We sell equipment to chip packaging plants, where 300 mm wafers are still loaded into the saw by hand.
We need a fully automatic dicing saw that takes taped wafers from a cassette, cuts them into chips and puts them back.

1. Volume: 200 machines a year.
2. Work: wafers 300 mm across and 0.775 mm thick, on 0.1 mm tape in steel ring frames (bore 350, outside 400, 380 across flats, 1.5 thick). Cassettes hold 13 frames at 10 mm pitch, in slots 382 mm apart.
3. Output: at least 7 wafers an hour, cut into 5 mm square chips at a feed of 50 mm/s.
4. Accuracy: cuts within 3 µm of their place across the wafer. Each cut severs the wafer but leaves the tape whole.
5. Blades: standard hub blades, 55.56 mm across with a 19.05 mm bore, at a rim speed of at least 150 m/s. Operators change them by hand without lifting off panels.
6. Wafers return washed and dry. Only blades, water and air may touch the wafer's face.
7. Space: 1,400 wide, 1,900 deep and 2,400 mm high, doors shut, with handles and connections. At most 2,300 kg, rolled into place over a level floor.
8. Services on site: 200–240 V three-phase at 30 A, air at 5.5 bar, deionised water at 2–4 bar, a 60 mm drain, and a 100 mm exhaust duct with up to 1 kPa suction.
9. Surfaces that meet cutting water must not rust.
10. Safety: opening any door stops the drives. Cassettes are changed while the machine cuts, so nothing there may press on a hand with more than 150 N.
11. Cost: at most €120,000 a machine to build, and at most €100,000 for all tooling.

---

## What seven wafers an hour demands

Seven an hour leaves 514 s a wafer. Chips of 5 mm mean 60 cuts each way, 120 in all. With 310 mm strokes at 50 mm/s, one blade needs 120 × 6.2 = 744 s. Even with strokes trimmed to the mean chord of 236 mm it needs 566 s. So two blades must cut at once: 60 × 6.2 = 372 s.

The other governing cases are:

- **Rim speed:** 60,000 rpm gives π × 0.05556 × 1,000 = 175 m/s.
- **Depth:** the blade goes 0.03 mm into the tape and leaves 0.07 mm.
- **Place:** 3 µm over 300 mm, beside motors and running water.

## Choices that set the layout

| Question | Chosen | Rejected, and why |
|---|---|---|
| Two blades | Spindles facing each other on one line | Side by side, their hoods, 119 mm wide over the lugs, add 2.4 s to each pass, 143 s a wafer. At full strokes only about 102 s is spare. |
| Spindle bearings | Air | Ball bearings: 24 mm × 60,000 rpm = 1.44 million, near the limit for grease, and their wear would reach the cut. |
| Moving frames | Straight arms over one lane | A swing arm pivoted midway between chuck and spinner sweeps 465 mm to one side. The guard is 273 mm away, so the machine would grow from 1,272 to 1,464 mm. |
| Measuring Y | Linear scale | Motor encoder alone: a steel screw grows 3.6 µm per kelvin over 310 mm, and warms by its own friction. |
| Bed and bridge | Cast grey iron | Welded steel damps less and needs many ribs fitted by hand. |

Cassette, chuck and spinner stand in one lane on the right. The table carries the wafer left through a gate in the bridge. The bridge holds both heads on its left face and the arms on its right, so spray and handling have a wall between them.

## Two heads over one table

The X screw has a 20 mm lead, so 600 mm/s takes 1,800 rpm. A 5 mm lead would need 7,200 rpm from a 3,000 rpm motor. Thrust is 0.9 × 1.27 × 2π / 0.020 = 359 N. On an estimated 85 kg that gives 4.2 m/s² and a return in about 0.66 s, or 40 s a wafer. This leaves the 102 s for lifts, alignment and exchange.

Each head travels 360 mm in Y, so either blade can reach the whole wafer. Z has a 5 mm lead and a brake. Its 1,436 N compares with 589 N for a whole head, estimated at 60 kg.

## A spindle that floats

The 24 mm shaft runs in two bronze sleeves, each 60 mm long, ground to a 25 µm radial gap. Their press fit in the housing closes it by an estimated 7 µm, to be measured. Shear in the air then costs about 25 W a sleeve (18×10⁻⁶ × 75² × 0.0045 / 18×10⁻⁶). Half the gap would double that. A 38 mm collar takes thrust both ways. Water bores in the housing carry off the motor's heat. The rear spindle turns the other way, so its nuts have left-hand threads, marked by a groove.

## Keeping the frame below the blade

The wafer lies on porous ceramic at 930 mm, and the ring frame is clamped on a seat 6 mm lower. At cutting depth the blade's edge is at 930.07 and the clamps' tops are at 929. The nozzle block reaches past the clamps at the end of a stroke, with its foot at 933.85. With the frame level with the chuck, the clamps would stand at 935 and be hit.

## Wet hand, clean hand

A gripper on the lower arm pulls a frame onto two centring rails. The upper arm sets it on the chuck. After cutting, the lower arm takes it to the spinner, and the upper arm brings it back clean. The suction cups sit at 187 mm radius, on the steel ring only. Four cups of 11 N hold 44 N against a load of 4.3 N. The spinner's clamps are closed by its own spin.

## Water, doors and hands

A welded stainless pan, hood and gate liner close the cutting space. Bellows cover the X drive. Two sloping doors slide apart to leave 432 mm, with both parked blades inside the opening. Five door switches and two stop buttons open the drives' contactor.

## Pieces and processes at 200 a year

The tooling limit rules out press dies for the panels and injection moulds. It must pay for five casting patterns, one tank mould, and the tools for pressed ceramics and stator laminations.

| Pieces | Material | Process and what it asks |
|---|---|---|
| Bed, bridge, X and Y carriages | Grey iron GJL-300 | Sand cast, stress relieved, milled; 1.5° draft, 5 mm stock on the main faces of bed and bridge |
| Z slides | Stainless 304 in its cast grade, 1.4308 | Sand cast, solution annealed, milled; 1.5° draft |
| Frame | S235 tube and plate | Sawn, laser-cut, welded; drilled and tapped in jigs |
| Outer panels | DC01, 1.5 mm | Laser-cut or punched, folded, powder coated |
| Pan, hood, deck | Stainless 304 | Laser-cut or punched, folded; pan TIG welded, hood screwed to it in sealant |
| Spindle shafts; sleeves | Stainless 420; phosphor bronze | Turned, ground; shafts hardened and balanced |
| Chuck holder | Aluminium 6061, nickel plated | Milled |
| Porous plates, chuck rim | Alumina | Pressed, fired, ground |
| Arms, elevator, cassette | Aluminium 6061 | Mostly milled or sawn; bare, anodised or painted |
| Drain tank | PVC | Rotationally moulded; even 4 mm wall, round edges |
| Guard; splash doors | Acrylic; polycarbonate | Laser-cut; milled |

Guide rails, ball screws, servos, arm slides, cylinders, the table motor, microscope, valves, drives and computer are bought.

## Order of assembly

1. Weld and paint the frame; fit feet, castors, transformer and racks.
2. Bolt down the bed, fit the X drive, square the bridge and dowel it.
3. Fit Y rails and scale, slide in the pan, then hang the heads.
4. Fit hood, table and chuck, then elevator, spinner, deck and arms.
5. Fit drain, exhaust, electrics and alcove, then the front left panel, centre post, inlet panel and monitor door; pipe, wire and leak test.
6. Fit the other panels, guard and roof; calibrate and cut trial wafers.

## Check against the brief

| Need | Verdict |
|---|---|
| 1 Volume | To be tested in production; the processes suit 200 a year |
| 2 Frames and cassette | Met: 13 slots, 382 mm apart, pitch 10 |
| 3 Seven an hour | To be tested; 102 s a wafer for lifts, alignment and exchange |
| 4 Place and depth | To be tested. The scale is 380 mm above the cut, so 5 µrad of carriage tilt shows as 1.9 µm |
| 5 Blades | Seat met, 19.04 mm for the 19.05 mm bore; 175 m/s by calculation, where 150 is asked, spindle to be tested; changed through the sliding doors |
| 6 Clean return | Contact met; washing and drying to be tested |
| 7 Space | Met: 1,272 × 1,693 × 2,168 mm, of 1,400 × 1,900 × 2,400 allowed |
| 7 Mass | About 2,000 kg estimated, to be weighed. Rolling missed: a bump can overload the castors; to be tested with stronger ones |
| 8 Services | Missed in one point. The bearings are laid out for 5.5 bar, and filter, regulator and hoses take some of the site's 5.5 bar: they must be laid out again for what is left, and tested. The site has no chiller, so the spindles' cooling water comes from its deionised water and leaves by its drain, through three tees that are to be packed with the machine: two part the water among the cutting, washing and cooling inlets, and one joins the drain. Whether that water's warmth is steady enough for the 3 µm is to be tested. Current and connection sizes are met: about 12 A of 30 at 4 kW and 200 V; 60 mm drain, 100 mm duct. Whether 2 bar of water feeds blades, spindles and washing at once, and whether the duct clears the mist, is to be worked out and tested |
| 9 Rust | Missed in one point: the tie mounts on the spindles stand in the mist, and their captive M4 screws must be ordered in stainless steel. The rest is met: the Z slides' feet stand within reach of the mist, where painted iron would rust, so the slides are cast in stainless steel, which is stiffer than grey iron. All cap, button and countersunk screws up to M6, the wave washers and the 5 mm dowel pins are stainless steel too |
| 10 Doors | Missed: all five doors over moving parts cut the drives' power, but the spindles and the spinner then coast and the doors have no locks. Each door within reach of a blade or the spinner needs a lock that opens only once all three stand still; the locks' places, their wiring and a safe signal of standstill are to be worked out. Nor is it shown that the air cylinders stop, such as the spinner's lift, since the contactor feeds only the electric drives: how their valves are cut off and their air is held or let out must be settled before release. Latched service panels have no switches, so their latches open only with a hexagon key |
| 10 Cassette force | To be tested: the elevator's drive is set to stop at 100 N over the weight. The lower arm's gripper also reaches out there and could push with 0.9 × 0.64 × 2π / 0.020 = 181 N steadily, and with 537 N at its motor's peak of 1.9 N m. It also comes from behind to within 8 mm of the guard's slot, where a hand can reach in. So over its whole travel its drive is limited to 0.35 N m, or 0.9 × 0.35 × 2π / 0.020 = 99 N, and is to be slowed until a measured knock stays under 150 N too |
| 11 Cost | Not costed: machine and tooling are each to be priced against their limit before release. Sand castings, folded sheet and bought slides serve it |

Trade-offs, of which I accept all but the first:

- The castors are rated at 600 kg each. An even share of 2,000 kg is 500 kg, but a bump can leave it all on two at opposite corners, 1,000 kg each. So the machine rolls on level floors only, and each castor's share is to be weighed. Castors rated at 1,150 kg or more, half of the 2,300 kg allowed, must replace them, and stronger ones still if the weighing asks for it; they may stand taller, and the feet with them.
- The gutters have a level floor, so silt settles and the pan needs a daily rinse.
- The chuck must stay square in the last 40 mm of X, where its dressing pads would meet the pan.

The model below doesn't have the locks, the stronger castors, the bearings for less pressure, the tees or the tie mounts' stainless screws yet. Locks, castors and the air cylinders' cut-off hold up its release, because people could be hurt; so does the lower arm, until its knock is measured. So do the bearings, which change made parts, and the spindles' cooling, until it is tested on the site's water, and the cost, until machine and tooling are priced.

design.py (build123d, millimetres) builds the pieces and their assembly, and ends with product, the parts list, where each made piece names the folder of its shop programs. Its other words: bodies: what moves as one, the first standing still; joins: how the copies of a body hold; joints: a tree, each at 0 in the pose drawn; stops: copies that meet at the end of a range; couples: gears, screws, belts and cables; springs: their two ends; cables: drawn only; order: each copy with the way it comes from, and how far; show: about six seconds of the product at work; yearly: how many are made in a year; spec: the ratings, loads, sizes and flows of such a product; drives: what moves each axis; tools: tool points with their payload; harnesses: wires and cables with their ends, holds and runs, cut to length; tolerances: datums, sizes and fits that matter, by piece. Part 1 of 14:

FILE: design.py
"""Fully automatic twin-spindle dicing saw for 300 mm wafers."""
import functools
import itertools
import math

from build123d import *


def about(centre, size):
    return centre - size / 2, centre + size / 2


def length(span):
    return span[1] - span[0]


def middle(span):
    return sum(span) / 2


def grid(*values):
    """Every point whose coordinates come from these numbers or lists of numbers."""
    return list(itertools.product(*[v if isinstance(v, (list, tuple)) else [v] for v in values]))


def row(first, pitch, count):
    return [first + k * pitch for k in range(count)]


# Cabinet. The origin is the front left corner on the floor: x to the right, y to the rear.
WIDTH, DEPTH, HEIGHT = 1200, 1550, 1800
SHEET, DRAWN_COLLAR = 1.5, 1.5
SEAM = 4  # between two panels
SKIRT_Z, WAIST_Z = 75, 865  # lower and upper edge of the lower panels
TOWER_X = 618  # right face of the cutting tower
LEFT, RIGHT, FRONT, REAR, TOP = 20, WIDTH - SHEET, 35, DEPTH - SHEET, HEIGHT - SHEET  # faces of the frame

# The wafer's path: cassette, chuck and spinner stand in one lane
LANE_X = 922
STAGE_Y, CUT_Y, SPINNER_Y = 226, 710, 1240
CHUCK_Z = 930
DECK_Z = 945
PASS_Z = 962  # underside of a ring frame on its way out of the cassette
BLADE_X = 420

# Screws: pitch, clearance hole, cap head, button head, key. Up to M6 they are stainless steel, class 80. Pivots, and screws on the spindles, the chuck table and the spinner, go in with thread locker.
METRIC = {3: (0.5, 3.4, 5.5, 5.7, 2.5), 4: (0.7, 4.5, 7, 7.6, 3), 5: (0.8, 5.5, 8.5, 9.5, 4), 6: (1, 6.6, 10, 10.5, 5), 8: (1.25, 9, 13, 14, 6), 16: (2, 17.5, 24, 28, 14)}
STANDARDS = {"Cap": "ISO4762", "Button": "ISO7380", "Countersunk": "ISO10642"}
DRILL_POINT = 0.3  # of the diameter

# Sand castings
DRAFT, CAST_STOCK, BLEND = 1.5, 5, 6

# Welded frame
POST = 50
SLIM = 30  # the tubes beside the elevator and under the roof
POST_WALL, SLIM_WALL = 5, 4  # they are tapped for the panels
FLOOR_Z, FORK_Z, RAIL_Z, WAIST_RAIL_Z = (100, 112), (285, 385), (385, 445), (843, 893)
MID_X = TOWER_X - SHEET - POST
BAY_Y = (FRONT + POST, REAR - POST)  # clear between the posts
FORK_Y = (100, 626, 1440)
LEG, LEG_Y = 100, (100, 1390)
BEARER, BEARER_Y = 80, (140, CUT_Y, 1100, 1350)
FEET = grid((80, 1128), (150, 1440))
CASTORS = grid((130, 1080), (320, 1290))
FOOT_PLATE = 20
BED_Z = (470, 670)
BED_MOUNTS = [(365, BEARER_Y[0]), (365, BEARER_Y[3]), (110, CUT_Y), (1108, CUT_Y)]
DRIP_X, DRIP_Y, DRIP_RIM = (27, 560), (88, 1494), 488
LEAK_DETECTOR, LEAK_DETECTOR_AT, LEAK_BAND_Y = (34, 45, 76), (52, 635), row(760, 140, 5)
OPTION_PLATE_Y, OPTION_PLATE_Z, OPTION_TAB = (1331, 1443), (636, 830), 104
TIE_RAIL, TIE_RAIL_X = (25, 5), (690, 790)  # for the motion cables and for the mains
LADDER_X, LADDER_T, RUNG, RUNG_Z = (385, MID_X + 34), 3, 20, row(740, 220, 5)
LADDER_LANES = (548, 505, 470, 420)  # motion cables, air lines, safety circuit, service hoses

# Profile rails and their carriages
RAIL_PITCH, WIPER = 60, 2.5
GREASE_NIPPLE = ((0, 0), (4, 0), (4, 3), (2.2, 3), (2.2, 6), (3.2, 7), (2, 10), (0, 10))
GUIDES = {
    25: dict(wide=23, high=22, waist=16.6, screw=6, sink=9, per_mm=3.21, top=40, gap=5.5, body=48, caps=84, steel=58, holes=(35, about(0, 35)), grams=510, kn=26.5),
    20: dict(wide=20, high=17.5, waist=14.6, screw=5, sink=8.5, per_mm=2.21, top=30, gap=4.6, body=44, caps=77.5, steel=50.5, holes=(32, about(0, 36)), grams=300, kn=17.8),
}
SHORT_BLOCKS = {"Z": dict(caps=54, steel=29, holes=(32, 0), grams=180, kn=10.3)}
GUIDE_BLOCKS = {"X": "Guide block", "Y": "Guide block", "Z": "Z guide block", "Elevator": "Elevator guide block"}

# Ball screw drives: z runs along the screw from its shoulder, the base lies toward -y and the driven plate toward +y
SCREW_AXIS = 33  # from the base, and to the driven plate
SCREW_TROUGH = 76
MOTOR_FACE = -106
BALL_NUT_KN = {5: 15.2, 20: 11.1}  # by the lead
NUT_BLOCK, SHORT_SCREW = 40, 300
STOP_POST, STOP_BOLT_OUT, OVERRUN = (16, 46), 23, 2  # the stops stand this far beyond the travel
LIMIT_SENSOR = (10, 28, 14)
SHOULDER = 3.5  # the datum edge beside a rail

# Drag chains: outside, inside, bend radius, pitch
WIDE_CHAIN, SLIM_CHAIN = ((48, 23), (37, 18), 48, 31), ((41, 20), (30, 15), 38, 26)
CHAIN_FOOT, TIE_POST, TIE_MOUNT, TIE_SLOT = 32, (8, 46), (34, 12, 5), (7, 3)
TIE_BRIDGE, WIDE_BRIDGE, CHAIN_COMB = (4.5, 12), (8, 20), 12  # a bridge is two holes for a cable tie: diameter, apart
SERVO_OUTLET = (18, 37, 28)  # the swivel outlet of the one lead: across, from the axis, from the tail
SERVOS = {
    "Small servo": dict(kw=0.2, long=80, rated=0.64, peak=1.9, grams=(783, 117), brake=False),
    "Servo": dict(kw=0.4, long=100, rated=1.27, peak=3.8, grams=(1131, 169), brake=False),
    "Brake servo": dict(kw=0.4, long=136, rated=1.27, peak=3.8, grams=(1357, 203), brake=True),
}

# Bed and bridge
WALL, BED_TOP = 28, 45
BEAM_X, BEAM_Y = (80, 1150), about(CUT_Y, 340)
BED_TROUGH, BED_TROUGH_Z, BED_CELL_X = 180, 613, row(199, 208, 5)
CABLE_WAY, LIFTING_HOLE = (636, CUT_Y + 64), 40
LIFTING_BARS, SLING_HOLES = grid((442, 1200), 550), grid((250, 1205), 1100)
CROSS_X = (380, 590)
BRIDGE_X, BRIDGE_Y, BRIDGE_Z = (460, CROSS_X[1]), (95, 1400), (BED_Z[1], 1570)
GATE_Y, GATE_TOP = about(CUT_Y, 600), 1180
RECESS_Z, RAIL_LAND_Z = (1268, 1490), ((1184, 1262), (1498, 1573))
BRIDGE_RIB_Y = row(106, 200, 7)
BRIDGE_FOOT = 35
FLANGE_X, SPOT_FACE, BED_LUG = 430, 33, 40
FLANGE_BOLTS, LUG_BOLTS = grid(FLANGE_X, (200, 370, 1050, 1290)), grid(615, (370, 1050, 1290))
BRIDGE_DOWEL, BRIDGE_DOWELS, DOWEL_IN_BED = (12, 50), grid(FLANGE_X, (285, 1170)), 18

# X axis
X_TRAVEL = 667
X_RAIL, X_RAIL_MID, X_GAUGE, X_WHEELBASE = 910, 590, 230, 140
X_SHOULDER, X_THREAD, X_NUT = 335, 760, 145
X_CARRIAGE, X_CARRIAGE_Z = (240, 300), (BED_Z[1] + 40, BED_Z[1] + 70)
X_CHAIN_FIXED, X_CHAIN_MOVING, X_CHAIN_BEND = 700, LANE_X + 100, LANE_X + 140
CARRIAGE_WAYS = ((-110, -66), (-21, 21))  # cables and hoses come up through these

# Y axes
BLADE_GAP = 380  # between the parked blades
HEAD_REACH = 280  # from the middle of a carriage to its blade
Y_RANGE = (-15, 345)
Y_RAIL, Y_RAIL_Z, Y_WHEELBASE = 1200, (1230, 1530), 132
Y_SCREW_Z, Y_SHOULDER, Y_THREAD, Y_NUT = 1400, 476, 451, 44
Y_CARRIAGE_X, Y_CARRIAGE, Y_CARRIAGE_Z = (370, BRIDGE_X[0] - 40), 220, (1195, 1565)
RECESS_X = Y_CARRIAGE_X[1] + 2 * SCREW_AXIS
SCALE_Z, SCALE, SCALE_SCREWS, SCALE_SLOT = 1310, (1158, 28.2, 18), grid(about(0, 1135), 2.8), 4
PARTITION_TOP, SHELF_Z = 1762, 1630
CHAIN_X, BRACKET_X, BRACKET_TIE, CARRIAGE_TIE = 432, 402, 16, (386, 1490)
CABLE_SHELF, EDGE_HOLE_Z = ((392, 454), 88), (1365, 1462, 1530)
SPLASH_ROOF_Z, SPLASH_ROOF = 1186, 1060
CHAIN_BEND, CHAIN_MOVING, CHAIN_BRACKET, CHAIN_FIXED = 6, 60, 76, 231  # inward from the middle of the parked carriage
CHAIN_WINDOW = (about(CUT_Y, 380), (SHELF_Z + 4, 1740))

# Z axes
Z_TRAVEL = 40
Z_RAIL, Z_RAIL_MID, Z_GAUGE, Z_BLOCK_Z = 260, 1335, 132, (1280, 1430)
Z_SHOULDER, Z_THREAD, Z_NUT = 1455, 85, 24
Z_SLIDE_X, TOE, FIXTURE_HOLES = (316, Y_CARRIAGE_X[0] - 30), 15, grid((-42, 42), (1100, 1160))
SLIDE_TIES = ((92, 1244), (62, 1160))  # on its edge
SPINDLE_Z, SPINDLE_SECTION = 996, (64, (-25, 35))
SPINDLE_TOP = SPINDLE_Z + SPINDLE_SECTION[1][1]

# Outer panels
SIDE_DEPTH = 18
LEFT_WAIST_Z = (889, 896)  # seam of the left side
SIDE_Y = (FRONT + 3, DEPTH)
SIDE_SPLIT_Y = 700
ALCOVE_Y = about(CUT_Y, 684)
ALCOVE_TOP = 1705
EAVE = 40  # the upper panels hang on the top rail by this flange
CROWN = 12
LOUVRE, LOUVRE_PITCH, LOUVRE_Z = (100, 14, 5), 120, row(150, 25, 10)
HOOK_Y, HOOK_X, HOOK_TOP = (200, 632, 768, 1440), (140, 500, 720, 1080), 458
LATCH_Y, LATCH_Z = (125, 1470), (830, 1075)
FRONT_LATCH = (1145, 793)
LATCH_HOLE = (20, 28)
FLAP_X, FLAP_Z, FLAP_GAP = (52, 503), (631, 813), 3
FLAP_WINDOW = ((130, 434), (675, 797))
FLAP_PIVOT, FLAP_SWING = (7.5, 643), 120
FLAP_EYE, FLAP_TAIL = 9, 22  # from the pivot: the back of the eye, and where its tail meets the stop pin
METER_WINDOW_Y, METER_WINDOW_Z = (147, 349), ((1448, 1570), (1291, 1413))
BREAKER_AT, BREAKER_PLATE = (1390, 1556), 112
SIDE_STOP_AT = (1142, 1632)
TRIM_Z, TRIM_DEPTH, TRIM_SCREW_X = (867, WAIST_RAIL_Z[1] + SHEET), 22, (637, 687, 1131, 1181)
SILL_Y = 440
WELL_Z = 798  # in front and on the right the trims reach down beside the lowered stage, and leave it no edge to shear against
GUARD_Y = 490
DRAIN_OUT, EXHAUST_AT = (125, 535), (260, 1055)
INLETS = grid(row(240, 60, 5), 600)  # air, cutting water, washing water, cooling water in and out
MAINS_AT = (130, 1300)
RIGHT_PANEL = (DEPTH - SIDE_Y[0] - SEAM) / 2
REAR_SPLIT_X = MID_X + POST / 2

# Monitor door and centre post
DOOR_X, DOOR_Z, DOOR_DEPTH = (6, 504), (870, HEIGHT), 31
DOOR_AXIS, DOOR_HINGE_Z, DOOR_SWING = (2, 33), (1000, 1690), 180
STILE, STILE_TIE_Z = 20, (1180, 1410, 1630)
SCREEN_AT, SCREEN = (253, 1410), (304, 228)  # 15 inch
BEZEL, BEZEL_T, BEZEL_SLOPE = (404, 314), 12, 30
HANDLE_Z, HANDLE_SPAN = 1607, 380
KEY_AT, PEN_AT, STATUS_AT = (106, 1771), (476, 1651), (249, 1214)
PEN_CORD = (((0, 20, 16), "+Y"), ((28, 39, 12), "+X"), ((48, -35, 16), "-Y"), ((24, -122, 12), "-X"), ((0, -76, 16), "+Y"))  # the loop of its lanyard, from the holder
POST_COVER_X = (DOOR_X[1] + SEAM, TOWER_X)
POST_MID = middle(POST_COVER_X)
STOP_Z, READER_Z, LEAD_CLIP_Z, LEAD_HOLE_Z = 1552, 1150, 1000, 956

# Signal tower. It travels lying on the stage, and stands at the back of the roof in use
SIGNAL_AT, SIGNAL_D, SIGNAL_BODY, SIGNAL_LENS = (490, 1400), 32, 260, 34

# Gauge console behind the flap: x along it, y up its slope
CONSOLE_X, CONSOLE_AT, CONSOLE_LEAN = (112, 438), (42, 674), 30
CONSOLE_Z, CONSOLE_TIE_X = (595, 645, 822), 150
READOUTS = grid(row(213, 44.5, 4), 0) + grid(row(213, 44.5, 3), 66)
CONSOLE_LAMPS, CONSOLE_KEY = grid((145, 175), 45), (159, 8)
READOUT_HOLE = (36, 36)

# Deck and amber guard over the handling lane
PANE_T = 5
GUARD_TOP, GUARD_LINTEL, GUARD_SLOT_Z = 1795, 1672, 1010
GUARD_X = WIDTH - PANE_T  # inside of the right-hand panes
GUARD_BACK = DEPTH - PANE_T
GUARD_BAR = 20
GUARD_LEAD_X, GUARD_LEAD_Z = 1112, (1776, 1604)
GUARD_DOOR = 500
GUARD_DOOR_Y = row(GUARD_Y + PANE_T + 2, GUARD_DOOR + 24, 2)  # front edges
GUARD_HINGE_Z, GUARD_SWING = (1050, 1590), 157
GUARD_GRIP = (110, DECK_Z + 32)  # from the door's front edge, and height
BOW_SPAN = 100
CHUCK_WELL = ((640, 1160), about(CUT_Y, 470))
SPINNER_WELL, CATCH_PAD = 430, 3
ARM_COVER_X, ARM_COVER_Y, ARM_COVER_Z = 724, (520, 1502), (1075, 1513, 1751)

# Blade change alcove on the left side
ALCOVE_BACK_X, ALCOVE_WING_X = 309, 139
ALCOVE_SILL_Z, LEDGE_X, LEDGE_Z = 1024, 232, (1272, 1350)
SPLASH_FOOT, SPLASH_LEAN = (66, 1018), 35
SPLASH_DOOR, SPLASH_STROKE, SPLASH_BEVEL, SPLASH_SWITCH = (346, 320), 215, 1.5, 328
TRACK_X, TRACK_Y, TRACK_Z = (22, 100), (138, 1408), (960, 978)
GUIDE_Y = about(CUT_Y, 1144)
PULL_AT, PULL = (900, 936), (100, 44)

# Flow meter panel
METER_X, METER_PANEL_Z = 30, (1108, 1574)
METER_Y, METER_Z, METER_PORTS, FLOW_SWITCH_AT = row(162, 24.5, 8), (1510, 1353), 88, 20
METER_BODY, METER_SPIGOT, MANIFOLD_Y, MANIFOLD_DEEP = (21, 22), (10, 10), (-9, 26), 20
WINDOW_EDGE, WINDOW_CORNER, WINDOW_BUTT = (2, 12), 3, 0.5  # flat bar, its inside radius and the gap at its weld
SIDE_READOUTS, REGULATORS = grid(306, (1237, 1150)), grid((152, 238), (1237, 1150))

# Air and water units behind the meter panel; each port is x, y and its tube
VALVE_PLATE_X, VALVE_PLATE_Z, VALVE_PLATE_T = (123, 303), (1330, 1700), 6
FLUID_UNIT, FLUID_EAR, FLUID_UNIT_Z = (150, 100, 45), (12, 4), (1645, 1515, 1385)
COLLET, PORT_THROAT, VALVE_SOCKET, WATER_SOCKET = 4, 6, (0, 36), (-54, 10)
FILTER_PORTS = {"inlet": (-56, 28, 12), **{f"outlet {k + 1}": (x, 28, 6) for k, x in enumerate(row(-14, 18, 4))}, "gauge": (58, 28, 4)}
AIR_STATIONS = {  # each valve or ejector with its ports
    "clamps": ("", " gauge"), "centring": (" right", " left"), "gripper": ("",), "upper lift": (" down", " up"), "spinner lift": (" down", " up"), "drying air": ("", " gauge"),
    **{f"{use} vacuum": ("", " gauge") for use in ("wafer", "table", "spinner", "lower hand", "upper hand")}}
STATION_X = row(-65, 13, len(AIR_STATIONS))
AIR_PORTS = {"valve supply": (-40, -36, 6), "ejector supply": (40, -36, 6),
             **{station + port: (x, y, 4) for (station, ports), x in zip(AIR_STATIONS.items(), STATION_X) for port, y in zip(ports, (6, -14))}}
WATER_VALVES = ("front cutting water", "rear cutting water", "washing water", "cooling water")
WATER_PORTS = {**{name: (x, -36, 12) for name, x in zip(("cutting inlet", "washing inlet", "cooling inlet", "cooling outlet"), row(-54, 36, 4))},
               **{name: (x, -12, d) for (name, d), x in zip((("gauge", 4), ("front cutting", 8), ("rear cutting", 8), ("cooling", 8), ("to meter", 6), ("from meter", 4)), row(-60, 24, 6))},
               **{name: (x, 8, d) for (name, d), x in zip((("drying air", 4), ("spray", 6), ("front return", 6), ("rear return", 6)), row(-12, 24, 4))}}

# Cutting pan, drain and mist extraction
PAN_X, PAN_Z = (22, 1165), 720
PAN_FRONT_HALF = 305
GUTTER_HALF, GUTTER_TOP = (166.5, 240), (815, 900)  # inner and outer wall
GUTTER_MID, GUTTER_FOOT_X, GUTTER_SEAM_Z = 218, (240, 740, 1080), PAN_Z + 50
CHAMBER_X, CHAMBER_TOP = 312, 1268
CROSS_GUTTER_X = 112  # up to here the pan's floor runs right across
BAY_HALF, BAY_TOP, BAY_FALL, APRON_Z = 632, (1140, 1182), 8, (GUTTER_TOP[1] + 3, GUTTER_TOP[1] + 12)  # the bays in which the spindles park
LINER_X, LINER_HALF, LINER_TOP, TABLE_SLOT = (BRIDGE_X[0] + 3, BRIDGE_X[1] - 2), 294, 1170, (544, CHUCK_Z + 7)  # in the bridge's gate
DRAIN_AT, DRAIN_Z, DRAIN_D = (100, CUT_Y + 205), 645, 60
TANK_X, TANK_Y, TANK_Z = (48, 168), (885, 1295), (RAIL_Z[1] + SHEET, RAIL_Z[1] + SHEET + 150)
TANK_INLET_Y, TANK_ROUND, TANK_WALL, TANK_FOOT, TANK_SPOUT = 1244, 12, 4, 25, 65
MIST_BOX, MIST_WALL, MIST_BOX_Y, MIST_STRAP_Z = 120, 4, 1455, 1103
DUCT_D, VENT_D, VENT_AT = 75, 40, (96, 775)
STUB = 35  # length of a hose stub
CUFF = 30

# Electrical boxes
POWER_X, POWER_Y, POWER_Z = (22, 190), (1088, BAY_Y[1]), (1354, 1725)
SIDE_LAMP_AT, SIDE_FUSES, SIDE_KEY_AT = (1184, 1692), grid((1113, 1142), 1692), (1196, 1586)
LID_EARTH_AT = (1240, 1600)
IO_X, IO_Y, IO_Z = (26, 106), (121, 400), (537, 932)
IO_BOARD, IO_BOARD_AT, STANDOFF, BOARD_T = (170, 96), grid(295, (830, 690, 590)), 11.5, 1.6
LAMP_BOARD, STACK_PLUG = (170, 42), (34, 4)
IO_TIE_Y, IO_TIE_Z = 202, (740, 880)
RACK_X, RACK_Z = (24, 540), (FLOOR_Z[1] + 3, 378)
DRIVE_RACK_Y, COMPUTER_RACK_Y = (914, 1386), (681, 851)
DRIVE_FANS, COMPUTER_FANS, FAN_PITCH = grid((1036, 1271), 305), [(760, 295)], 105
FAN_OPENING, MESH_T, MESH_PITCH = 112, 1, 6
DRIVE_Y, DRIVE_Z, DRIVE_WINDOW = row(DRIVE_RACK_Y[0] + 56, 90, 5), 245, (62, 144)  # three servo drives, two inverters
DRIVE_DEEP, SOCKET_RIM = (260, 200), 2
AXIS_SOCKETS, BUS_SOCKETS, FEED_SOCKETS = grid((-15, 15), (22, -10)), grid((-15, 15), 56), grid((-15, 15), -52)
COMPUTER, COMPUTER_X, COMPUTER_SOCKETS = (260, 140, 200), 390, grid((-42, 0, 42), row(48, 40, 4))
DIN_RAIL, DIN_RAIL_Y, DIN_RAIL_Z = (35, 7.5, 27, 1), (POWER_Y[0] + 8, POWER_Y[0] + 260), 1490  # top-hat rail 35 x 7.5 of EN 60715
RAIL_UNITS = {"Power supply": (65, 124, 110), "Safety controller": (45, 99, 100), "Contactor": (45, 77, 86), "Drive breaker": (54, 85, 70), "Earth block": (36, 60, 45)}  # wide, high, deep
INTERLOCK, INTERLOCK_FACE, INTERLOCK_MAGNET = (26, 36, 13), 26, (29, 42)

# Air spindles: z runs along the shaft toward its tip, from the plane of the blade
HOUSING_Z, SPINDLE_BORE = (-340, -40), 42
JOURNAL, AIR_GAP, SLEEVE_PRESS, SPINDLE_WAIST = 24, 0.025, 0.03, 38
JET, JETS, JET_FEED, JET_LAND = 0.4, 8, 2.5, 2  # about 80 l/min at 5.5 bar; the smallest drill
GALLERY, GALLERY_Z, THRUST_GALLERY, THRUST_JET_R = (5, 1.5), (15, 45), 4, 16.5
PASSAGE, AIR_MAIN_Y, THRUST_SLOT = 5, 26.5, 8.5
WATER_BORE, WATER_AT, WATER_PORT_Z = 6, (23, 14.5), -130
VENT, LOCK_Z = 4, -144
GASKET_SHEET, GASKET = 0.5, 0.4  # as cut, and as squeezed
NOSE_CAP, REAR_CAP, TAIL_Z, GLAND_Y = 12, 16, -325, -14.5
THRUST_Z, COLLAR = -50, (38, 8)
LEAD_IN, SHOULDER_RADIUS = 0.8, 0.6
AIR_BEARING, REAR_BEARING_Z = 60, -230
STATOR_Z, ROTOR_Z, ROTOR_SEAT = (-310, -240), (-305, -245), 16
STATOR_SLOTS, SLOT_R, SLOT_D, END_TURNS = 12, 15.8, 5, 8
NOSE_TAPER = ((7, -14), (5.3, 3))  # 1 in 5
NOSE_THREAD, FLANGE_THREAD = (8, 0.75, 4.6, 11), (18, 1, 6.6, 12)  # diameter, pitch, from, to
FLANGE_NUT_Z, HUB_NUT_TOP = (4, 10), 11
BLADE_D, BLADE_BORE, HUB_T = 55.56, 19.05, 5  # hub blade on its blade spindle
HOOD_HALF, HOOD_TOP, HOOD_RIM, HOOD_BORE, HOOD_Z = 45, 42, -8, 62, (-24.5, 12.5)
NOZZLE_BLOCK, NOZZLE_FOOT, NOZZLE_PIVOT, NOZZLE_SWING = (18, 26), -24, (7.5, 16), 75
NOZZLE_D, NOZZLE_SOCKET, COOLER, COOLER_HOLES = 4, 8, 76, row(45, 8, 3)
COOLERS, SHOWER = grid((-9, 9), -20), (0, -10)
MICROSCOPE_AT = (95, -34)  # from the front blade

# Chuck table: x runs through its two dressing pads. The porous disc is that for a 300 wafer, and the pads stand clear of its frame
CHUCK_PLATE, CHUCK_TURN, CHUCK_LUG = 330, 45, 240
PAD, PAD_X, PAD_Z, PAD_PORT_Z = (60, 70), 233, (-13, -1), -7.5  # a dressing board 1 thick lies level with the chuck
PAD_PITCH, PAD_CELLS, PAD_GROOVE, PAD_ORIFICE = 10, (5, 6), (1.5, 0.6), 0.8

# What carries the chuck table
THETA_Z, THETA_RANGE = (765, 875), (-190, 190)
HOLDER, HOLDER_BOSS, POROUS = (310, 20), (80, 8), (296, 8)  # wafer chuck 300
TABLE_BASE_Z, TABLE_BASE_R = (THETA_Z[1], CHUCK_Z - HOLDER[1]), 104
THETA_BOLT_R, UNION_Z = 87.5, X_CARRIAGE_Z[1] + 4
VACUUM_BORE, VACUUM_GROOVE, GROOVE_R = 8, (4, 2), row(130, -30, 4)
HOLD_DOWN_R, CLAMP_AIR_R, CLAMP_AIR_Z, PAD_VACUUM_ANGLE = 12, 18, 20, 75
DRIVE_PIN, PIN_SEAT, DRIVE_PIN_AT, BOSS_GAP, UNION_THREAD = (5, 12), 4.97, (30, 0), 0.5, (10, 1)
CHUCK_SEAL, CHUCK_SEAL_GROOVE = (14, 2), (6.8, 9.4, 1.1)
SETTER_AT, SETTER_BAR = grid(-208, (-195, 195)), 8  # the blade height sensors
BELLOWS, BELLOWS_Z, BELLOWS_FOLDS, BELLOWS_FOLD, BELLOWS_WALL = 400, (775, 865), 18, 30, 2.5
COVER_TOP, COVER_END, COVER_HOLE, COVER_GROMMET = 876, 8, 154, (-98, 112)
THETA_OUTLET, UNION_PORTS = (-88, 62), grid((-9, 0, 9), 12)
CLAMP_PIVOT, CLAMP_SEAT_Z, CLAMP_SWING, FINGER_SEAT = (210, 916), 924, 70, 5.96
CLAMP_FLANGE, CLAMP_PORT = (4, 88), (-16, 14, -13)

# The work: wafer 300 on tape in a film frame 300
WAFER, RING_FRAME, RING_FLATS, RING_T, TAPE_T = (300, 0.775), (350, 400), 380, 1.5, 0.1

# Elevator and cassette
ELEVATOR_RANGE = (-130, 60)
COLUMN_X = (BRIDGE_X[1], BRIDGE_X[1] + 48)
SLIDE_FACE_X = COLUMN_X[1] + 30
TROUGH_X = SLIDE_FACE_X - 2 * SCREW_AXIS
COLUMN, COLUMN_Z = 200, (450, 885)
LIFT_RAIL, LIFT_RAIL_MID, LIFT_GAUGE, LIFT_BLOCK_Z = 280, 698, 132, 733
LIFT_SHOULDER, LIFT_THREAD = 579, 235
LIFT_PLATE_X, LIFT_PLATE_Z = (SLIDE_FACE_X, SLIDE_FACE_X + 15), (650, 815)
STAGE_X, STAGE_DEPTH, STAGE_Z, STAGE_PLATE = about(LANE_X, 472), 400, (827, 930), 12
STAGE_BRACKET_Y = about(STAGE_Y, 204)
CASSETTE_Y, CASSETTE_HIGH, CASSETTE_INSIDE, CASSETTE_SIDE = (45, 425), 182, 370, 11
SLOT_SPAN, SLOT_PITCH, SLOTS = 382, 10, 13  # frame slots for a film frame 300
CASSETTE_TOP_Z = (1092, 1098)
LOCATORS = grid(about(LANE_X, 424), 62) + grid(about(LANE_X, 292), 160)  # the inner two take the cassette of 200 wafers
REAR_POSTS = grid(about(LANE_X, 424), 392)
STAGE_SLOT, CROSS_SLOT, CROSS_SLOTS = (10, 164), (96, 10), grid(about(LANE_X, 206), 292)
REAR_STOP_GAP, REAR_STOP_EAR, REAR_STOP_T, REAR_STOP_Z = 100, 16, 2, (-16, 12)

# Transfer arms and centring rails
ARM_AXIS_Z, ARM_SHOULDER, ARM_THREAD = (1250, 1460), 1294, 718
ARM_PLATE_X = (SLIDE_FACE_X, SLIDE_FACE_X + 12)
ARM_TRAVEL, GRIPPER_TRAVEL = SPINNER_Y - CUT_Y, 80
UPPER_ARM_Z, UPPER_LIFT, UPPER_HAND_Z = (1368, 1390), 180, 1123.5
LOWER_ARM_Z, LOWER_LIFT, LOWER_HAND_Z = (1020, 1050), (-24, 15), 983
HAND_T, CUP_SPAN, CUP_STEM, SHIELD = 8, 265, 15.5, (380, 3)
CUP_HIGH = 19  # at the foot of each stroke the bellows are pressed 1.1 onto a seated frame
ARM_FRONT, GRIPPER_Y, JAW_STROKE = 128, (-207, -180, -145), 4  # from the middle of the hand
CENTRING_Y, CENTRING_AT, CENTRING_STROKE, CENTRING_PORT = (455, 1000), 975, 15, 34  # the free ends reach over the deck, which catches a rail that is leant on
ARM_SHELF_Y, ARM_SHELF_Z, ARM_CHAIN_AT = (575, 1290), (1100, 1305), (645, 930)
ARM_CHAIN_BEND, ARM_CHAIN_MOVING, ARM_TIE_Y, ARM_SHELF_TIE_Y, BEAM_TIE_X = CUT_Y - 92, CUT_Y - 46, CUT_Y + 40, 1240, (790, 880)

# Spinner
SPINNER_LIFT = 100
SPINNER_BASE_Z, SPINNER_PLATE_Z = (RAIL_Z[1], RAIL_Z[1] + 15), (611, 626)
SPINNER_POST_R, SPINNER_RAM_X, BUSH_SEAT = 105, -78, 32.04
SPINNER_BEARING_Z, SPINNER_HUB_Z = (685, 745), (780, 810)
BOWL_D, BOWL_Z, BOWL_DRAIN, BOWL_HOSE_Y = 472, (745, DECK_Z - 2), (-175, 65), 1432
SPINNER_PORT_Z, SPINNER_RISER_R, SPINNER_FLANGE, SPINNER_INLET, SPINNER_THREAD = 726, 28.5, 14, 7.5, (20, 1, -11, -2)
FRAME_ARM, PENDULUM_AT, PENDULUM_T, PENDULUM_SWING = (202, 42), (196, -11), 5, 50
SPRAY_R, SPRAY_ANGLE, SPRAY_SWING, SPRAY_Z = 224, 45, 60, 885
SPRAY_BLOCK, SPRAY_BORE, SPRAY_INLET_Z, SPRAY_GRUB_Z, SPRAY_TUBE, SPRAY_BEND = 60, 12.1, -18, -44, (8, 1), 16


# ---------------------------------------------------------------- features

CUT, KEEP = Mode.SUBTRACT, Mode.INTERSECT
MACHINE = Location()
WAYS = {"+X": (1, 0, 0), "-X": (-1, 0, 0), "+Y": (0, 1, 0), "-Y": (0, -1, 0), "+Z": (0, 0, 1), "-Z": (0, 0, -1)}


def way(word):
    return Vector(WAYS[word] if isinstance(word, str) else word)


def ring(radius, count, start=0, z=None):
    turns = [math.radians(start + 360 * k / count) for k in range(count)]
    return [(radius * math.cos(a), radius * math.sin(a), *([] if z is None else [z])) for a in turns]


def facing(origin, z, y="+Z"):
    """A place whose own z and y point these ways."""
    return Location(Plane(origin, x_dir=way(y).cross(way(z)), z_dir=way(z)))


def point(place, *xyz):
    return [round(v, 4) for v in (place * Pos(*xyz)).position]


def heading(place, word):
    return [round(v, 6) for v in (place * Pos(way(word))).position - place.position]


def across(axis, at):
    """The sketch plane across an axis; its coordinates are the other two, in the order x, y, z."""
    return {"X": Plane.YZ.offset(at), "Y": Plane.XZ.offset(-at), "Z": Plane.XY.offset(at)}[axis]


def pull(sketch, axis, span, mode):
    extrude(sketch.sketch, amount=max(span) - min(span), dir=way("+" + axis), mode=mode)


def block(x, y, z, mode=Mode.ADD):
    with Locations((min(x), min(y), min(z))):
        Box(max(x) - min(x), max(y) - min(y), max(z) - min(z), align=Align.MIN, mode=mode)


def rounds(d, axis, span, centres=((0, 0),), mode=Mode.ADD, bore=0):
    """Bosses, pins, tubes or holes along an axis."""
    with BuildSketch(across(axis, min(span))) as circles:
        with Locations(*centres):
            Circle(d / 2)
            if bore:
                Circle(bore / 2, mode=CUT)
    pull(circles, axis, span, mode)


def pads(size, axis, span, centres=((0, 0),), r=0, mode=Mode.ADD):
    """Rectangular pads, pockets or windows along an axis, with corners of radius r."""
    with BuildSketch(across(axis, min(span))) as rectangles:
        with Locations(*centres):
            RectangleRounded(*size, r) if r else Rectangle(*size)
    pull(rectangles, axis, span, mode)


def window(u, v, axis, span, r=2):
    pads((u[1] - u[0], v[1] - v[0]), axis, span, [(middle(u), middle(v))], r, CUT)


def outline(corners, plane):
    """A sketch through corners (u, v) or (u, v, radius)."""
    with BuildSketch(plane) as sketch:
        Polygon(*[c[:2] for c in corners], align=None)
        for c in corners:
            if len(c) > 2:
                fillet(sketch.vertices().sort_by_distance((c[0], c[1], 0))[0], c[2])
    return sketch


def prism(corners, axis, span, mode=Mode.ADD):
    pull(outline(corners, across(axis, min(span))), axis, span, mode)


def turned(corners, mode=Mode.ADD):
    """A section of (radius, z) corners, revolved about z."""
    revolve(outline(corners, Plane.XZ).sketch, Axis.Z, mode=mode)


def drilled(d, mouths, along, depth):
    """Drilled passages: full size to this depth, then the drill's point."""
    drill = drill_shape(((0, -depth - DRILL_POINT * d), (d / 2, -depth), (d / 2, 0), (0, 0)))
    add([drill.moved(Location(Plane(mouth, z_dir=-way(along)))) for mouth in mouths], mode=CUT)


def radial_holes(d, radius, count, z, depth, start=0):
    for x, y in ring(1, count, start):
        drilled(d, [(radius * x, radius * y, z)], (-x, -y, 0), depth)


def hexagon(flats, span, mode=Mode.ADD):
    with BuildSketch(across("Z", min(span))) as section:
        RegularPolygon(flats / 2, 6, major_radius=False)
    pull(section, "Z", span, mode)


def oblong(u, v, r):
    return [(u[0], v[0], r), (u[1], v[0], r), (u[1], v[1], r), (u[0], v[1], r)]


def drafted(corners, axis, span, mode=Mode.ADD, blend=0):
    """A cast form or pocket that narrows from the first end of its span to the second, where its edges are blended."""
    plane = across(axis, span[0])
    with BuildPart() as form:
        extrude(outline(corners, Plane.XY).sketch, abs(length(span)), taper=DRAFT)
        if blend:
            fillet(form.edges().group_by(Axis.Z)[-1], blend)
        if length(span) * plane.z_dir.dot(way("+" + axis)) < 0:
            mirror(about=Plane.XY, mode=Mode.REPLACE)
    add(form.part.moved(Location(plane)), mode=mode)


def faced(cuts):
    """Machined faces of a casting: each is the side that the cutter comes from, and the x, y and z that it clears."""
    for _, *room in cuts:
        block(*room, CUT)


def fold(line, axis, span, t=SHEET, r=None):
    """Folded sheet: one face follows the line, the metal lies to its left, the bends have inside radius r."""
    r = r or t
    spots = [Vector(*p) for p in line]
    runs = [(b - a).normalized() for a, b in zip(spots, spots[1:])]
    near, far = [], []
    for p, a, b in zip(spots, [runs[0], *runs], [*runs, runs[-1]]):
        q = p + Vector(-a.Y - b.Y, a.X + b.X) * (t / (1 + a.dot(b)))
        turn = a.cross(b).Z
        near.append((p.X, p.Y, *([r + t] if turn > 1e-6 else [r] if turn < -1e-6 else [])))
        far.append((q.X, q.Y, *([r] if turn > 1e-6 else [r + t] if turn < -1e-6 else [])))
    prism(near + far[::-1], axis, span)


def tray(x, y, z, face, t=SHEET, crown=0, **depths):
    """A panel on one face of the box x, y, z, its four edges folded in. x0=40 gives that flange a depth of its own, 0 none; crown is the outside radius of the top fold."""
    span, n = dict(X=x, Y=y, Z=z), face[1]
    u, v = [a for a in "XYZ" if a != n]
    out, inward = (span[n][0], 1) if face[0] == "-" else (span[n][1], -1)
    deep = {a: [depths.get(f"{a.lower()}{k}", span[n][1] - span[n][0]) for k in (0, 1)] for a in (u, v)}
    bend = {a: [2 * t * bool(d) for d in deep[a]] for a in (u, v)}
    bend[v][1] = crown or bend[v][1]
    flat = {a: (span[a][0] + bend[a][0], span[a][1] - bend[a][1]) for a in (u, v)} | {n: (out, out + inward * t)}
    block(*[flat[a] for a in "XYZ"])
    relieved = flat[v][0] + 2.5 * bool(deep[v][0]), flat[v][1] - 2.5 * bool(deep[v][1])  # the corner slits are 2 wide in the flat
    low, high = span[v][0] + (t + 0.5) * bool(deep[v][0]), span[v][1] - (t + 0.5) * bool(deep[v][1])
    for a, along, run in ((v, u, span[u]), (u, v, relieved)):
        for edge, side, depth, outside in zip(span[a], (1, -1), deep[a], bend[a]):
            if not depth:
                continue
            tip, root = out + inward * depth, out + inward * (3 * t + 0.25)
            line = [p if a < n else p[::-1] for p in ((edge + side * (outside + 0.5), out), (edge, out), (edge, tip))]
            fold(line[::-1] if (side * inward > 0) == (a < n) else line, along, run, t, outside - t)
            if a == u:
                corners = [p if n < v else p[::-1] for p in ((root, low), (tip, low), (tip, high), (root, high))]
                prism([*corners[:3], (*corners[3], crown - 2 * t) if crown else corners[3]], u, (edge, edge + side * t))


def box_tube(size, axis, wall):
    """A length of rectangular tube that fills this size from the origin."""
    section = [s for a, s in zip("XYZ", size) if a != axis]
    span, centre = (0, size["XYZ".index(axis)]), [(section[0] / 2, section[1] / 2)]
    pads(section, axis, span, centre, 1.5 * wall)
    pads([s - 2 * wall for s in section], axis, span, centre, 0.5 * wall, CUT)


# ---------------------------------------------------------------- parts list, fastenings

PIECES, COPIES, PLACE, BODY, DATUM = {}, {}, {}, {}, {}
FASTENINGS, JOINS, STUDS, TIE_PLACES = [], [], {}, []


def made(material, finish, **more):
    return {"material": material, "finish": finish, **more}


def bought(name, material, finish, grams, **more):
    return {"bought": name, "material": material, "finish": finish, "grams": grams, **more}


def thread(male, d, pitch, z0, z1):
    return {"male": male, "d": d, "pitch": pitch, "from": [0, 0, z0], "to": [0, 0, z1]}


def copy(name, place, body="frame"):
    label = f"{name}-{len(COPIES[name]) + 1}"
    COPIES[name].append(label)
    PLACE[label], BODY[label] = place, body
    return label


def piece(name, entry, *places, body="frame"):
    """Enters a piece in the parts list, with a copy at each place; body is one name, or a list that the copies share out in turn."""
    PIECES[name] = dict(entry) if "bought" in entry else {"folder": name.lower().replace(" ", "_").replace("-", "_"), **entry}
    COPIES[name] = []
    for k, place in enumerate(places):
        copy(name, place, body if isinstance(body, str) else body[k * len(body) // len(places)])


def copies(*names):
    """Copies by their own names, or all of a piece by its name."""
    return [c for name in names for c in (COPIES.get(name, [name]) if isinstance(name, str) else copies(*name))]


def paired(many, few):
    many, few = copies(many), copies(few)
    count = max(len(many), len(few))
    return [(many[k * len(many) // count], few[k * len(few) // count]) for k in range(count)]


def join(how, first, *others):
    JOINS.extend([a, b, how] for other in others for a, b in paired(first, other))


def screws(size, through, into, seats, out="+Z", grip=SHEET, sink=0, also=None, on_base=False, collar=False, then=()):
    """Screws through each copy of one piece into another. seats (under the heads) and out are in the first piece's coordinates, or with on_base
    in the second's; grip is the length before the thread is reached, sink the depth of a counterbore, also a piece that is clamped between;
    collar draws a collar out of thin sheet for the thread; then lists the moves that lead a loosened screw out of a corner."""
    head, metric = size.split()
    d, long = map(int, metric[1:].split("x"))
    name = f"{head} screw {metric}"
    if name not in PIECES:
        piece(name, {"bought": f"{STANDARDS[head]} {metric}"} | (STAINLESS if d < 8 else {}))
    between = dict(paired(through, also)) if also else {}
    batch = len(FASTENINGS)
    for top, base in paired(through, into):
        places = [PLACE[base if on_base else top] * Location(Plane(seat, z_dir=way(out))) for seat in seats]
        FASTENINGS.append(dict(batch=batch, head=head, d=d, pitch=METRIC[d][0], length=long, grip=grip, sink=sink, collar=collar, then=then, top=top, base=base, between=between.get(top), after=None,
                               screws=[copy(name, p, BODY[base]) for p in places]))


def stud_piece(name, entry, d, pitch, long):
    """A piece that is screwed in by a thread of its own, which runs from its origin toward -z."""
    STUDS[name] = dict(d=d, pitch=pitch, length=long)
    piece(name, entry | ({"threads": [thread(True, d, pitch, -long, 0)]} if "material" in entry else {}))


def screw_in(name, into, seats, out="+Z", up=None, proud=0, spot=0, after=None, then=()):
    """Such pieces in tapped holes of each copy of another, in whose coordinates seats, out and up are; proud is the thread left outside,
    spot the depth of a spot face, after a copy that must be fitted first."""
    batch, found = len(FASTENINGS), []
    for base in copies(into):
        new = [copy(name, PLACE[base] * (facing(seat, out, up) if up else Location(Plane(seat, z_dir=way(out)))), BODY[base]) for seat in seats]
        FASTENINGS.append(dict(STUDS[name], batch=batch, head="Stud", grip=proud, sink=spot, collar=False, then=then, top=None, base=base, between=None, after=after, screws=new))
        found += new
    return found


def screw_places(name, role):
    """Where the screws that meet this piece as top, between or base stand in its coordinates."""
    found = {}
    for f in FASTENINGS:
        if f[role] in COPIES[name]:
            for screw in f["screws"]:
                place = PLACE[f[role]].inverse() * PLACE[screw]
                found[tuple(round(v, 1) for v in place.position)] = place, f
    return list(found.values())


def tapped_section(solid, place, f):
    """The thread runs two pitches past the screw and the core hole two more; where that would break out, the hole is tapped through."""
    radius, core, deep = f["d"] / 2, core_drill(f["d"], f["pitch"]) / 2, f["length"] + 2 * f["pitch"]
    floor = deep + 2 * f["pitch"]
    tip = floor + 2 * DRILL_POINT * core
    mouth = [(radius, 0), (radius + 3, 0), (radius + 3, f["sink"]), (0, f["sink"])] if f["head"] == "Stud" and f["sink"] else [(radius, 0), (0, 0)]
    if solid is None:
        return [(0, -deep), (radius, -deep), *mouth]
    if any(solid.is_inside(point(place, *p)) for p in ring(radius, 3, 30, -tip - 1)):
        return [(0, -tip), (core, -floor), (core, -deep), (radius, -deep), *mouth]
    return [(0, -tip - 1), (radius, -tip - 1), *mouth]


def core_drill(d, pitch):
    return round(d - pitch + 0.01, 1)


def clearance_section(f, role):
    d, (_, clear, cap, _, _) = f["d"], METRIC[f["d"]]
    section = [(0, -f["length"]), (clear / 2, -f["length"]), (clear / 2, 0), (0, 0)]
    if role == "top" and f["head"] == "Countersunk":
        section[2:3] = [(clear / 2, clear / 2 - 1.12 * d), (1.12 * d, 0)]
    elif role == "top" and f["sink"]:
        section[3:] = [(cap / 2 + 0.5, 0), (cap / 2 + 0.5, f["sink"]), (0, f["sink"])]
    return section


def finished(part, name):
    """Drills and taps a piece for its screws and cable ties. One that is sized from the machine's planes takes its lowest corner as its origin."""
    is_made = "folder" in PIECES[name]
    tools = [drill_shape(tuple(clearance_section(f, role))).moved(place) for role in ("top", "between") for place, f in screw_places(name, role)]
    tools += [drill_shape(((0, -6), (d / 2, -6), (d / 2, 0), (0, 0))).moved(PLACE[c].inverse() * place) for c, place, d in TIE_PLACES if c in COPIES[name]]
    collars = []
    for place, f in screw_places(name, "base"):
        tools.append(drill_shape(tuple(tapped_section(part.part.solid() if is_made else None, place, f))).moved(place))
        if f["collar"]:
            root, rim = -f["grip"] - SHEET, (f["d"] + SHEET) / 2
            collars.append(drill_shape(((0, root - DRAWN_COLLAR), (rim, root - DRAWN_COLLAR), (rim, root), (0, root))).moved(place))
    box = part.part.bounding_box()
    remote = is_made and max(*box.min, *-box.max) > 60
    DATUM[name] = Vector(*[round(2 * v) / 2 for v in box.min]) if remote else Vector()
    with BuildPart() as done:
        with Locations(-DATUM[name]):
            add(part.part)
            if collars:
                add(collars)
            if tools:
                add(tools, mode=CUT)
    return done.part


@functools.cache
def drill_shape(section):
    with BuildPart() as tool:
        turned(section)
    return tool.part.solid()


def placed(name, shape):
    return [PLACE[c] * Pos(DATUM.get(name, Vector())) * shape for c in COPIES[name]]


def make_screw(head, d, long):
    _, _, cap, button, key = METRIC[d]
    r, tip = d / 2, min(0.12 * d, 0.6)
    crown = {
        "Cap": [(r, 0), (cap / 2, 0), (cap / 2, 0.9 * d), (cap / 2 - 0.1 * d, d), (0, d)],
        "Button": [(r, 0), (button / 2, 0), (button / 2, 0.08 * d), (0.45 * button, 0.22 * d), (0.21 * button, 0.55 * d), (0, 0.55 * d)],
        "Countersunk": [(r, -0.62 * d), (1.12 * d, 0), (0, 0)],
    }[head]
    with BuildPart() as screw:
        turned([(0, -long), (r - tip, -long), (r, tip - long), *crown])
        with BuildSketch(Plane.XY.offset(crown[-1][1])):
            RegularPolygon((key if head == "Cap" else 0.8 * key) / 2, 6, major_radius=False)
        extrude(amount=-0.55 * d if head == "Cap" else -0.35 * d, mode=CUT)
    return screw.part


CREAM, CHARCOAL, AMBER, ANODISED = "#c4c2b2 paint", "#1f2229 paint", "#96781c clear", "#17181a anodised aluminium"
TUBE = made("mild steel S235", CREAM)
PANEL = made("steel DC01", CREAM)
DARK_PANEL = made("steel DC01", CHARCOAL)
PLATED = made("steel DC01", "#bfae5e zinc steel")
STAINLESS = made("stainless steel 304", "stainless steel")
ALUMINIUM = made("aluminium 6061-T6", "aluminium")
BLACK_ALUMINIUM = made("aluminium 6061-T6", ANODISED)
BLACK_IRON = made("cast iron GJL-300", "black paint")
PANE = made("acrylic", AMBER)
GREY_PVC = made("PVC", "#5d585a plastic")


# ---------------------------------------------------------------- fittings, stops and sensors

stud_piece("Tube fitting", bought("push-in fitting G1/8, 6 mm tube, straight, 10 bar", "stainless steel", "stainless steel", 14), 9.73, 0.907, 6)
stud_piece("Small tube fitting", bought("push-in fitting M5, 4 mm tube, straight, 10 bar", "stainless steel", "stainless steel", 4), 5, 0.8, 4)
stud_piece("Tube elbow", bought("stainless push-in elbow for pure water, M5 to 4 mm tube", "stainless steel", "stainless steel", 7), 5, 0.8, 4)
stud_piece("Passage plug", bought("hexagon socket plug M6 x 6, stainless A4", "stainless steel", "stainless steel", 1), 6, 1, 6)  # set in thread sealant
stud_piece("Stop post", bought("buffer post 16 x 46 with a urethane sleeve, stud M8", "steel", "#c8923a plastic", 45), 8, 1.25, 10)
stud_piece("Limit sensor", bought("inductive limit sensor 10 x 28 x 14, 2.5 mm, PNP 24 V, with captive screw M3", "PBT-GF30", "#d9a520 plastic", 9), 3, 0.5, 6)
stud_piece("Beam sensor", bought("photoelectric sensor 10.8 x 31 x 20, diffuse, 300 mm, PNP 24 V, with captive screw M3", "PBT-GF30", "black plastic", 12), 3, 0.5, 6)
stud_piece("Lead gland", {"bought": "GLAND M12"}, 12, 1.5, 8)
stud_piece("Tie post", bought("cable tie post 8 x 46, stud M4", "stainless steel", "stainless steel", 18), 4, 0.7, 6)
stud_piece("Tie mount", bought("double cable tie mount 34 x 12, with captive screw M4", "PA6", "white plastic", 3), 4, 0.7, 6)
stud_piece("Earth stud", bought("earthing stud M5 with toothed collar and nut", "brass", "brass", 6), 5, 0.8, 6)
stud_piece("Interlock switch", bought("coded magnetic safety switch 26 x 36 x 13, 8 mm, two contacts 24 V, IP67, with captive screw M4", "PBT-GF30", "#b8322a plastic", 30), 4, 0.7, 7)
piece("Interlock magnet", bought("coded magnet for a safety switch, 27 x 13 x 11", "PBT-GF30", "#b8322a plastic", 12))
stud_piece("Pivot screw", bought("shoulder screw 6 x 12, M5, ISO 7379, stainless", "stainless steel", "stainless steel", 6), 5, 0.8, 9.5)
stud_piece("Pendulum screw", bought("shoulder screw 5 x 6, M4, stainless", "stainless steel", "stainless steel", 3), 4, 0.7, 8)

def push_in(name, tube, flats, high, orifice):
    d, long = STUDS[name]["d"], STUDS[name]["length"]
    with BuildPart() as fitting:
        turned([(0, -long), (d / 2, -long), (d / 2, 0), (flats / 2 - 0.3, 0), (flats / 2 - 0.3, high), (tube / 2 + 1, high), (tube / 2 + 1, high + 1), (tube / 2 + 1.8, high + 1), (tube / 2 + 1.8, high + 2.5), (0, high + 2.5)])
        hexagon(flats, (0, 4))
        rounds(orifice, "Z", (-long, 2), mode=CUT)
        rounds(tube + 0.2, "Z", (2, high + 2.5), mode=CUT)
    return fitting.part


def make_tube_fitting():
    return push_in("Tube fitting", 6, 13, 16.5, 4.5)


def make_small_tube_fitting():
    return push_in("Small tube fitting", 4, 8, 12.5, 2.5)


def make_tube_elbow():
    with BuildPart() as elbow:
        rounds(5, "Z", (-4, 0))
        hexagon(8, (0, 3))
        rounds(7.8, "Z", (3, 13))
        rounds(7.4, "Y", (0, 17), [(0, 8.5)])
        rounds(2.5, "Z", (-4, 10.5), mode=CUT)
        rounds(2.4, "Y", (0, 5), [(0, 8.5)], CUT)
        rounds(4.2, "Y", (5, 17), [(0, 8.5)], CUT)
    return elbow.part


def grub_screw(d, long):
    with BuildPart() as screw:
        turned([(0, -long), (d / 2 - 0.6, -long), (d / 2, 0.6 - long), (d / 2, 0), (0, 0)])
        hexagon(d / 2, (-0.4 * d, 0), CUT)
    return screw.part


def make_passage_plug():
    return grub_screw(6, 6)


def make_stop_post():
    d, high = STOP_POST
    with BuildPart() as post:
        turned([(0, -10), (4, -10), (4, 0), (d / 2, 0), (d / 2, high, 1), (0, high)])
        hexagon(6, (high - 5, high), CUT)
    return post.part


def make_limit_sensor():
    """It senses to either side, across its length."""
    with BuildPart() as sensor:
        pads(LIMIT_SENSOR[:2], "Z", (0, LIMIT_SENSOR[2]), r=1)
        rounds(3, "Z", (-6, 0))
        rounds(6.5, "Z", (LIMIT_SENSOR[2] - 3, LIMIT_SENSOR[2]), mode=CUT, bore=5.5)
        hexagon(2.5, (LIMIT_SENSOR[2] - 2, LIMIT_SENSOR[2]), CUT)
    return sensor.part


def make_beam_sensor():
    """It looks along +y."""
    with BuildPart() as sensor:
        pads((31, 20), "Z", (0, 10.8), r=1)
        rounds(3, "Z", (-6, 0))
        rounds(6.5, "Z", (7.8, 10.8), mode=CUT, bore=5.5)
        hexagon(2.5, (8.8, 10.8), CUT)
        rounds(7, "Y", (9.5, 10), grid((-5, 5), 5.4), CUT)
    return sensor.part


def make_lead_gland():
    with BuildPart() as gland:
        turned([(0, -8), (6, -8), (6, 5.5), (8.35, 5.5), (8.35, 16), (7.95, 17), (6, 22), (0, 22)])
        hexagon(15, (0, 3.5))
        rounds(6.5, "Z", (-8, 22), mode=CUT)
    return gland.part


def make_tie_post():
    d, high = TIE_POST
    with BuildPart() as post:
        turned([(0, -6), (2, -6), (2, 0), (d / 2, 0), (d / 2, high, 1), (0, high)])
        hexagon(4, (high - 4, high), CUT)
    return post.part


def make_tie_mount():
    long, wide, high = TIE_MOUNT
    with BuildPart() as mount:
        pads((long, wide), "Z", (0, high), r=2)
        pads((6, 2), "X", about(0, long), [(0, 2.5)], mode=CUT)
        rounds(7, "Z", (0, high))
        pads((2, 6), "Z", (2, high), grid((-4.5, 4.5), 0), mode=CUT)
        rounds(4, "Z", (-6, 0))
        hexagon(3, (high - 2.5, high), CUT)
    return mount.part


def earth_stud(foot):
    """The ring terminal lies between collar and nut."""
    with BuildPart() as stud:
        rounds(5, "Z", (-foot, 12))
        hexagon(10, (0, 4))
        hexagon(8, (5.2, 9.2))
    return stud.part


def make_earth_stud():
    return earth_stud(6)


def make_lid_earth_stud():
    return earth_stud(0)


def make_interlock_switch():
    """It senses along +y; its lead leaves at the other end."""
    wide, long, high = INTERLOCK
    with BuildPart() as switch:
        pads((wide, long), "Z", (0, high), [(0, INTERLOCK_FACE - long / 2)], 2)
        rounds(4, "Z", (-7, 0))
        rounds(8, "Z", (high - 4, high), mode=CUT, bore=7)
        hexagon(3, (high - 3, high), CUT)
    return switch.part


def make_interlock_magnet():
    with BuildPart() as magnet:
        pads((INTERLOCK[0] + 1, length(INTERLOCK_MAGNET)), "Z", (2, INTERLOCK[2]), [(0, middle(INTERLOCK_MAGNET))], 1)
    return magnet.part


def interlock(door, base, seat, out, look, magnet_place=None):
    """A switch on a base and its magnet on a door; seat, out and look are in the machine's frame."""
    local = PLACE[base].inverse()
    switch, = screw_in("Interlock switch", base, [point(local, *seat)], heading(local, out), heading(local, look))
    join("glue", copy("Interlock magnet", magnet_place or PLACE[switch], BODY[door]), door)
    return switch


def tie_slots(axis, span, centres, size=TIE_SLOT):
    pads(size, axis, span, centres, 1, CUT)


def shoulder_screw(name, d, long):
    stud = STUDS[name]
    with BuildPart() as screw:
        turned([(0, -stud["length"]), (stud["d"] / 2, -stud["length"]), (stud["d"] / 2, 0), (d / 2 - 0.015, 0), (d / 2 - 0.015, long), (d / 2 + 2, long), (d / 2 + 2, long + 4.5, 0.5), (0, long + 4.5)])
        hexagon(d / 2, (long + 2, long + 4.5), CUT)
    return screw.part


def make_pivot_screw():
    return shoulder_screw("Pivot screw", 6, 12)


def make_pendulum_screw():
    return shoulder_screw("Pendulum screw", 5, 6)


def o_ring(inside, cord):
    with BuildPart() as seal:
        Torus((inside + cord) / 2, cord / 2)
    return seal.part


def dowel(d, long):
    with BuildPart() as pin:
        rounds(d, "Z", (0, long))
        chamfer(pin.edges().filter_by(GeomType.CIRCLE), d / 10)
    return pin.part
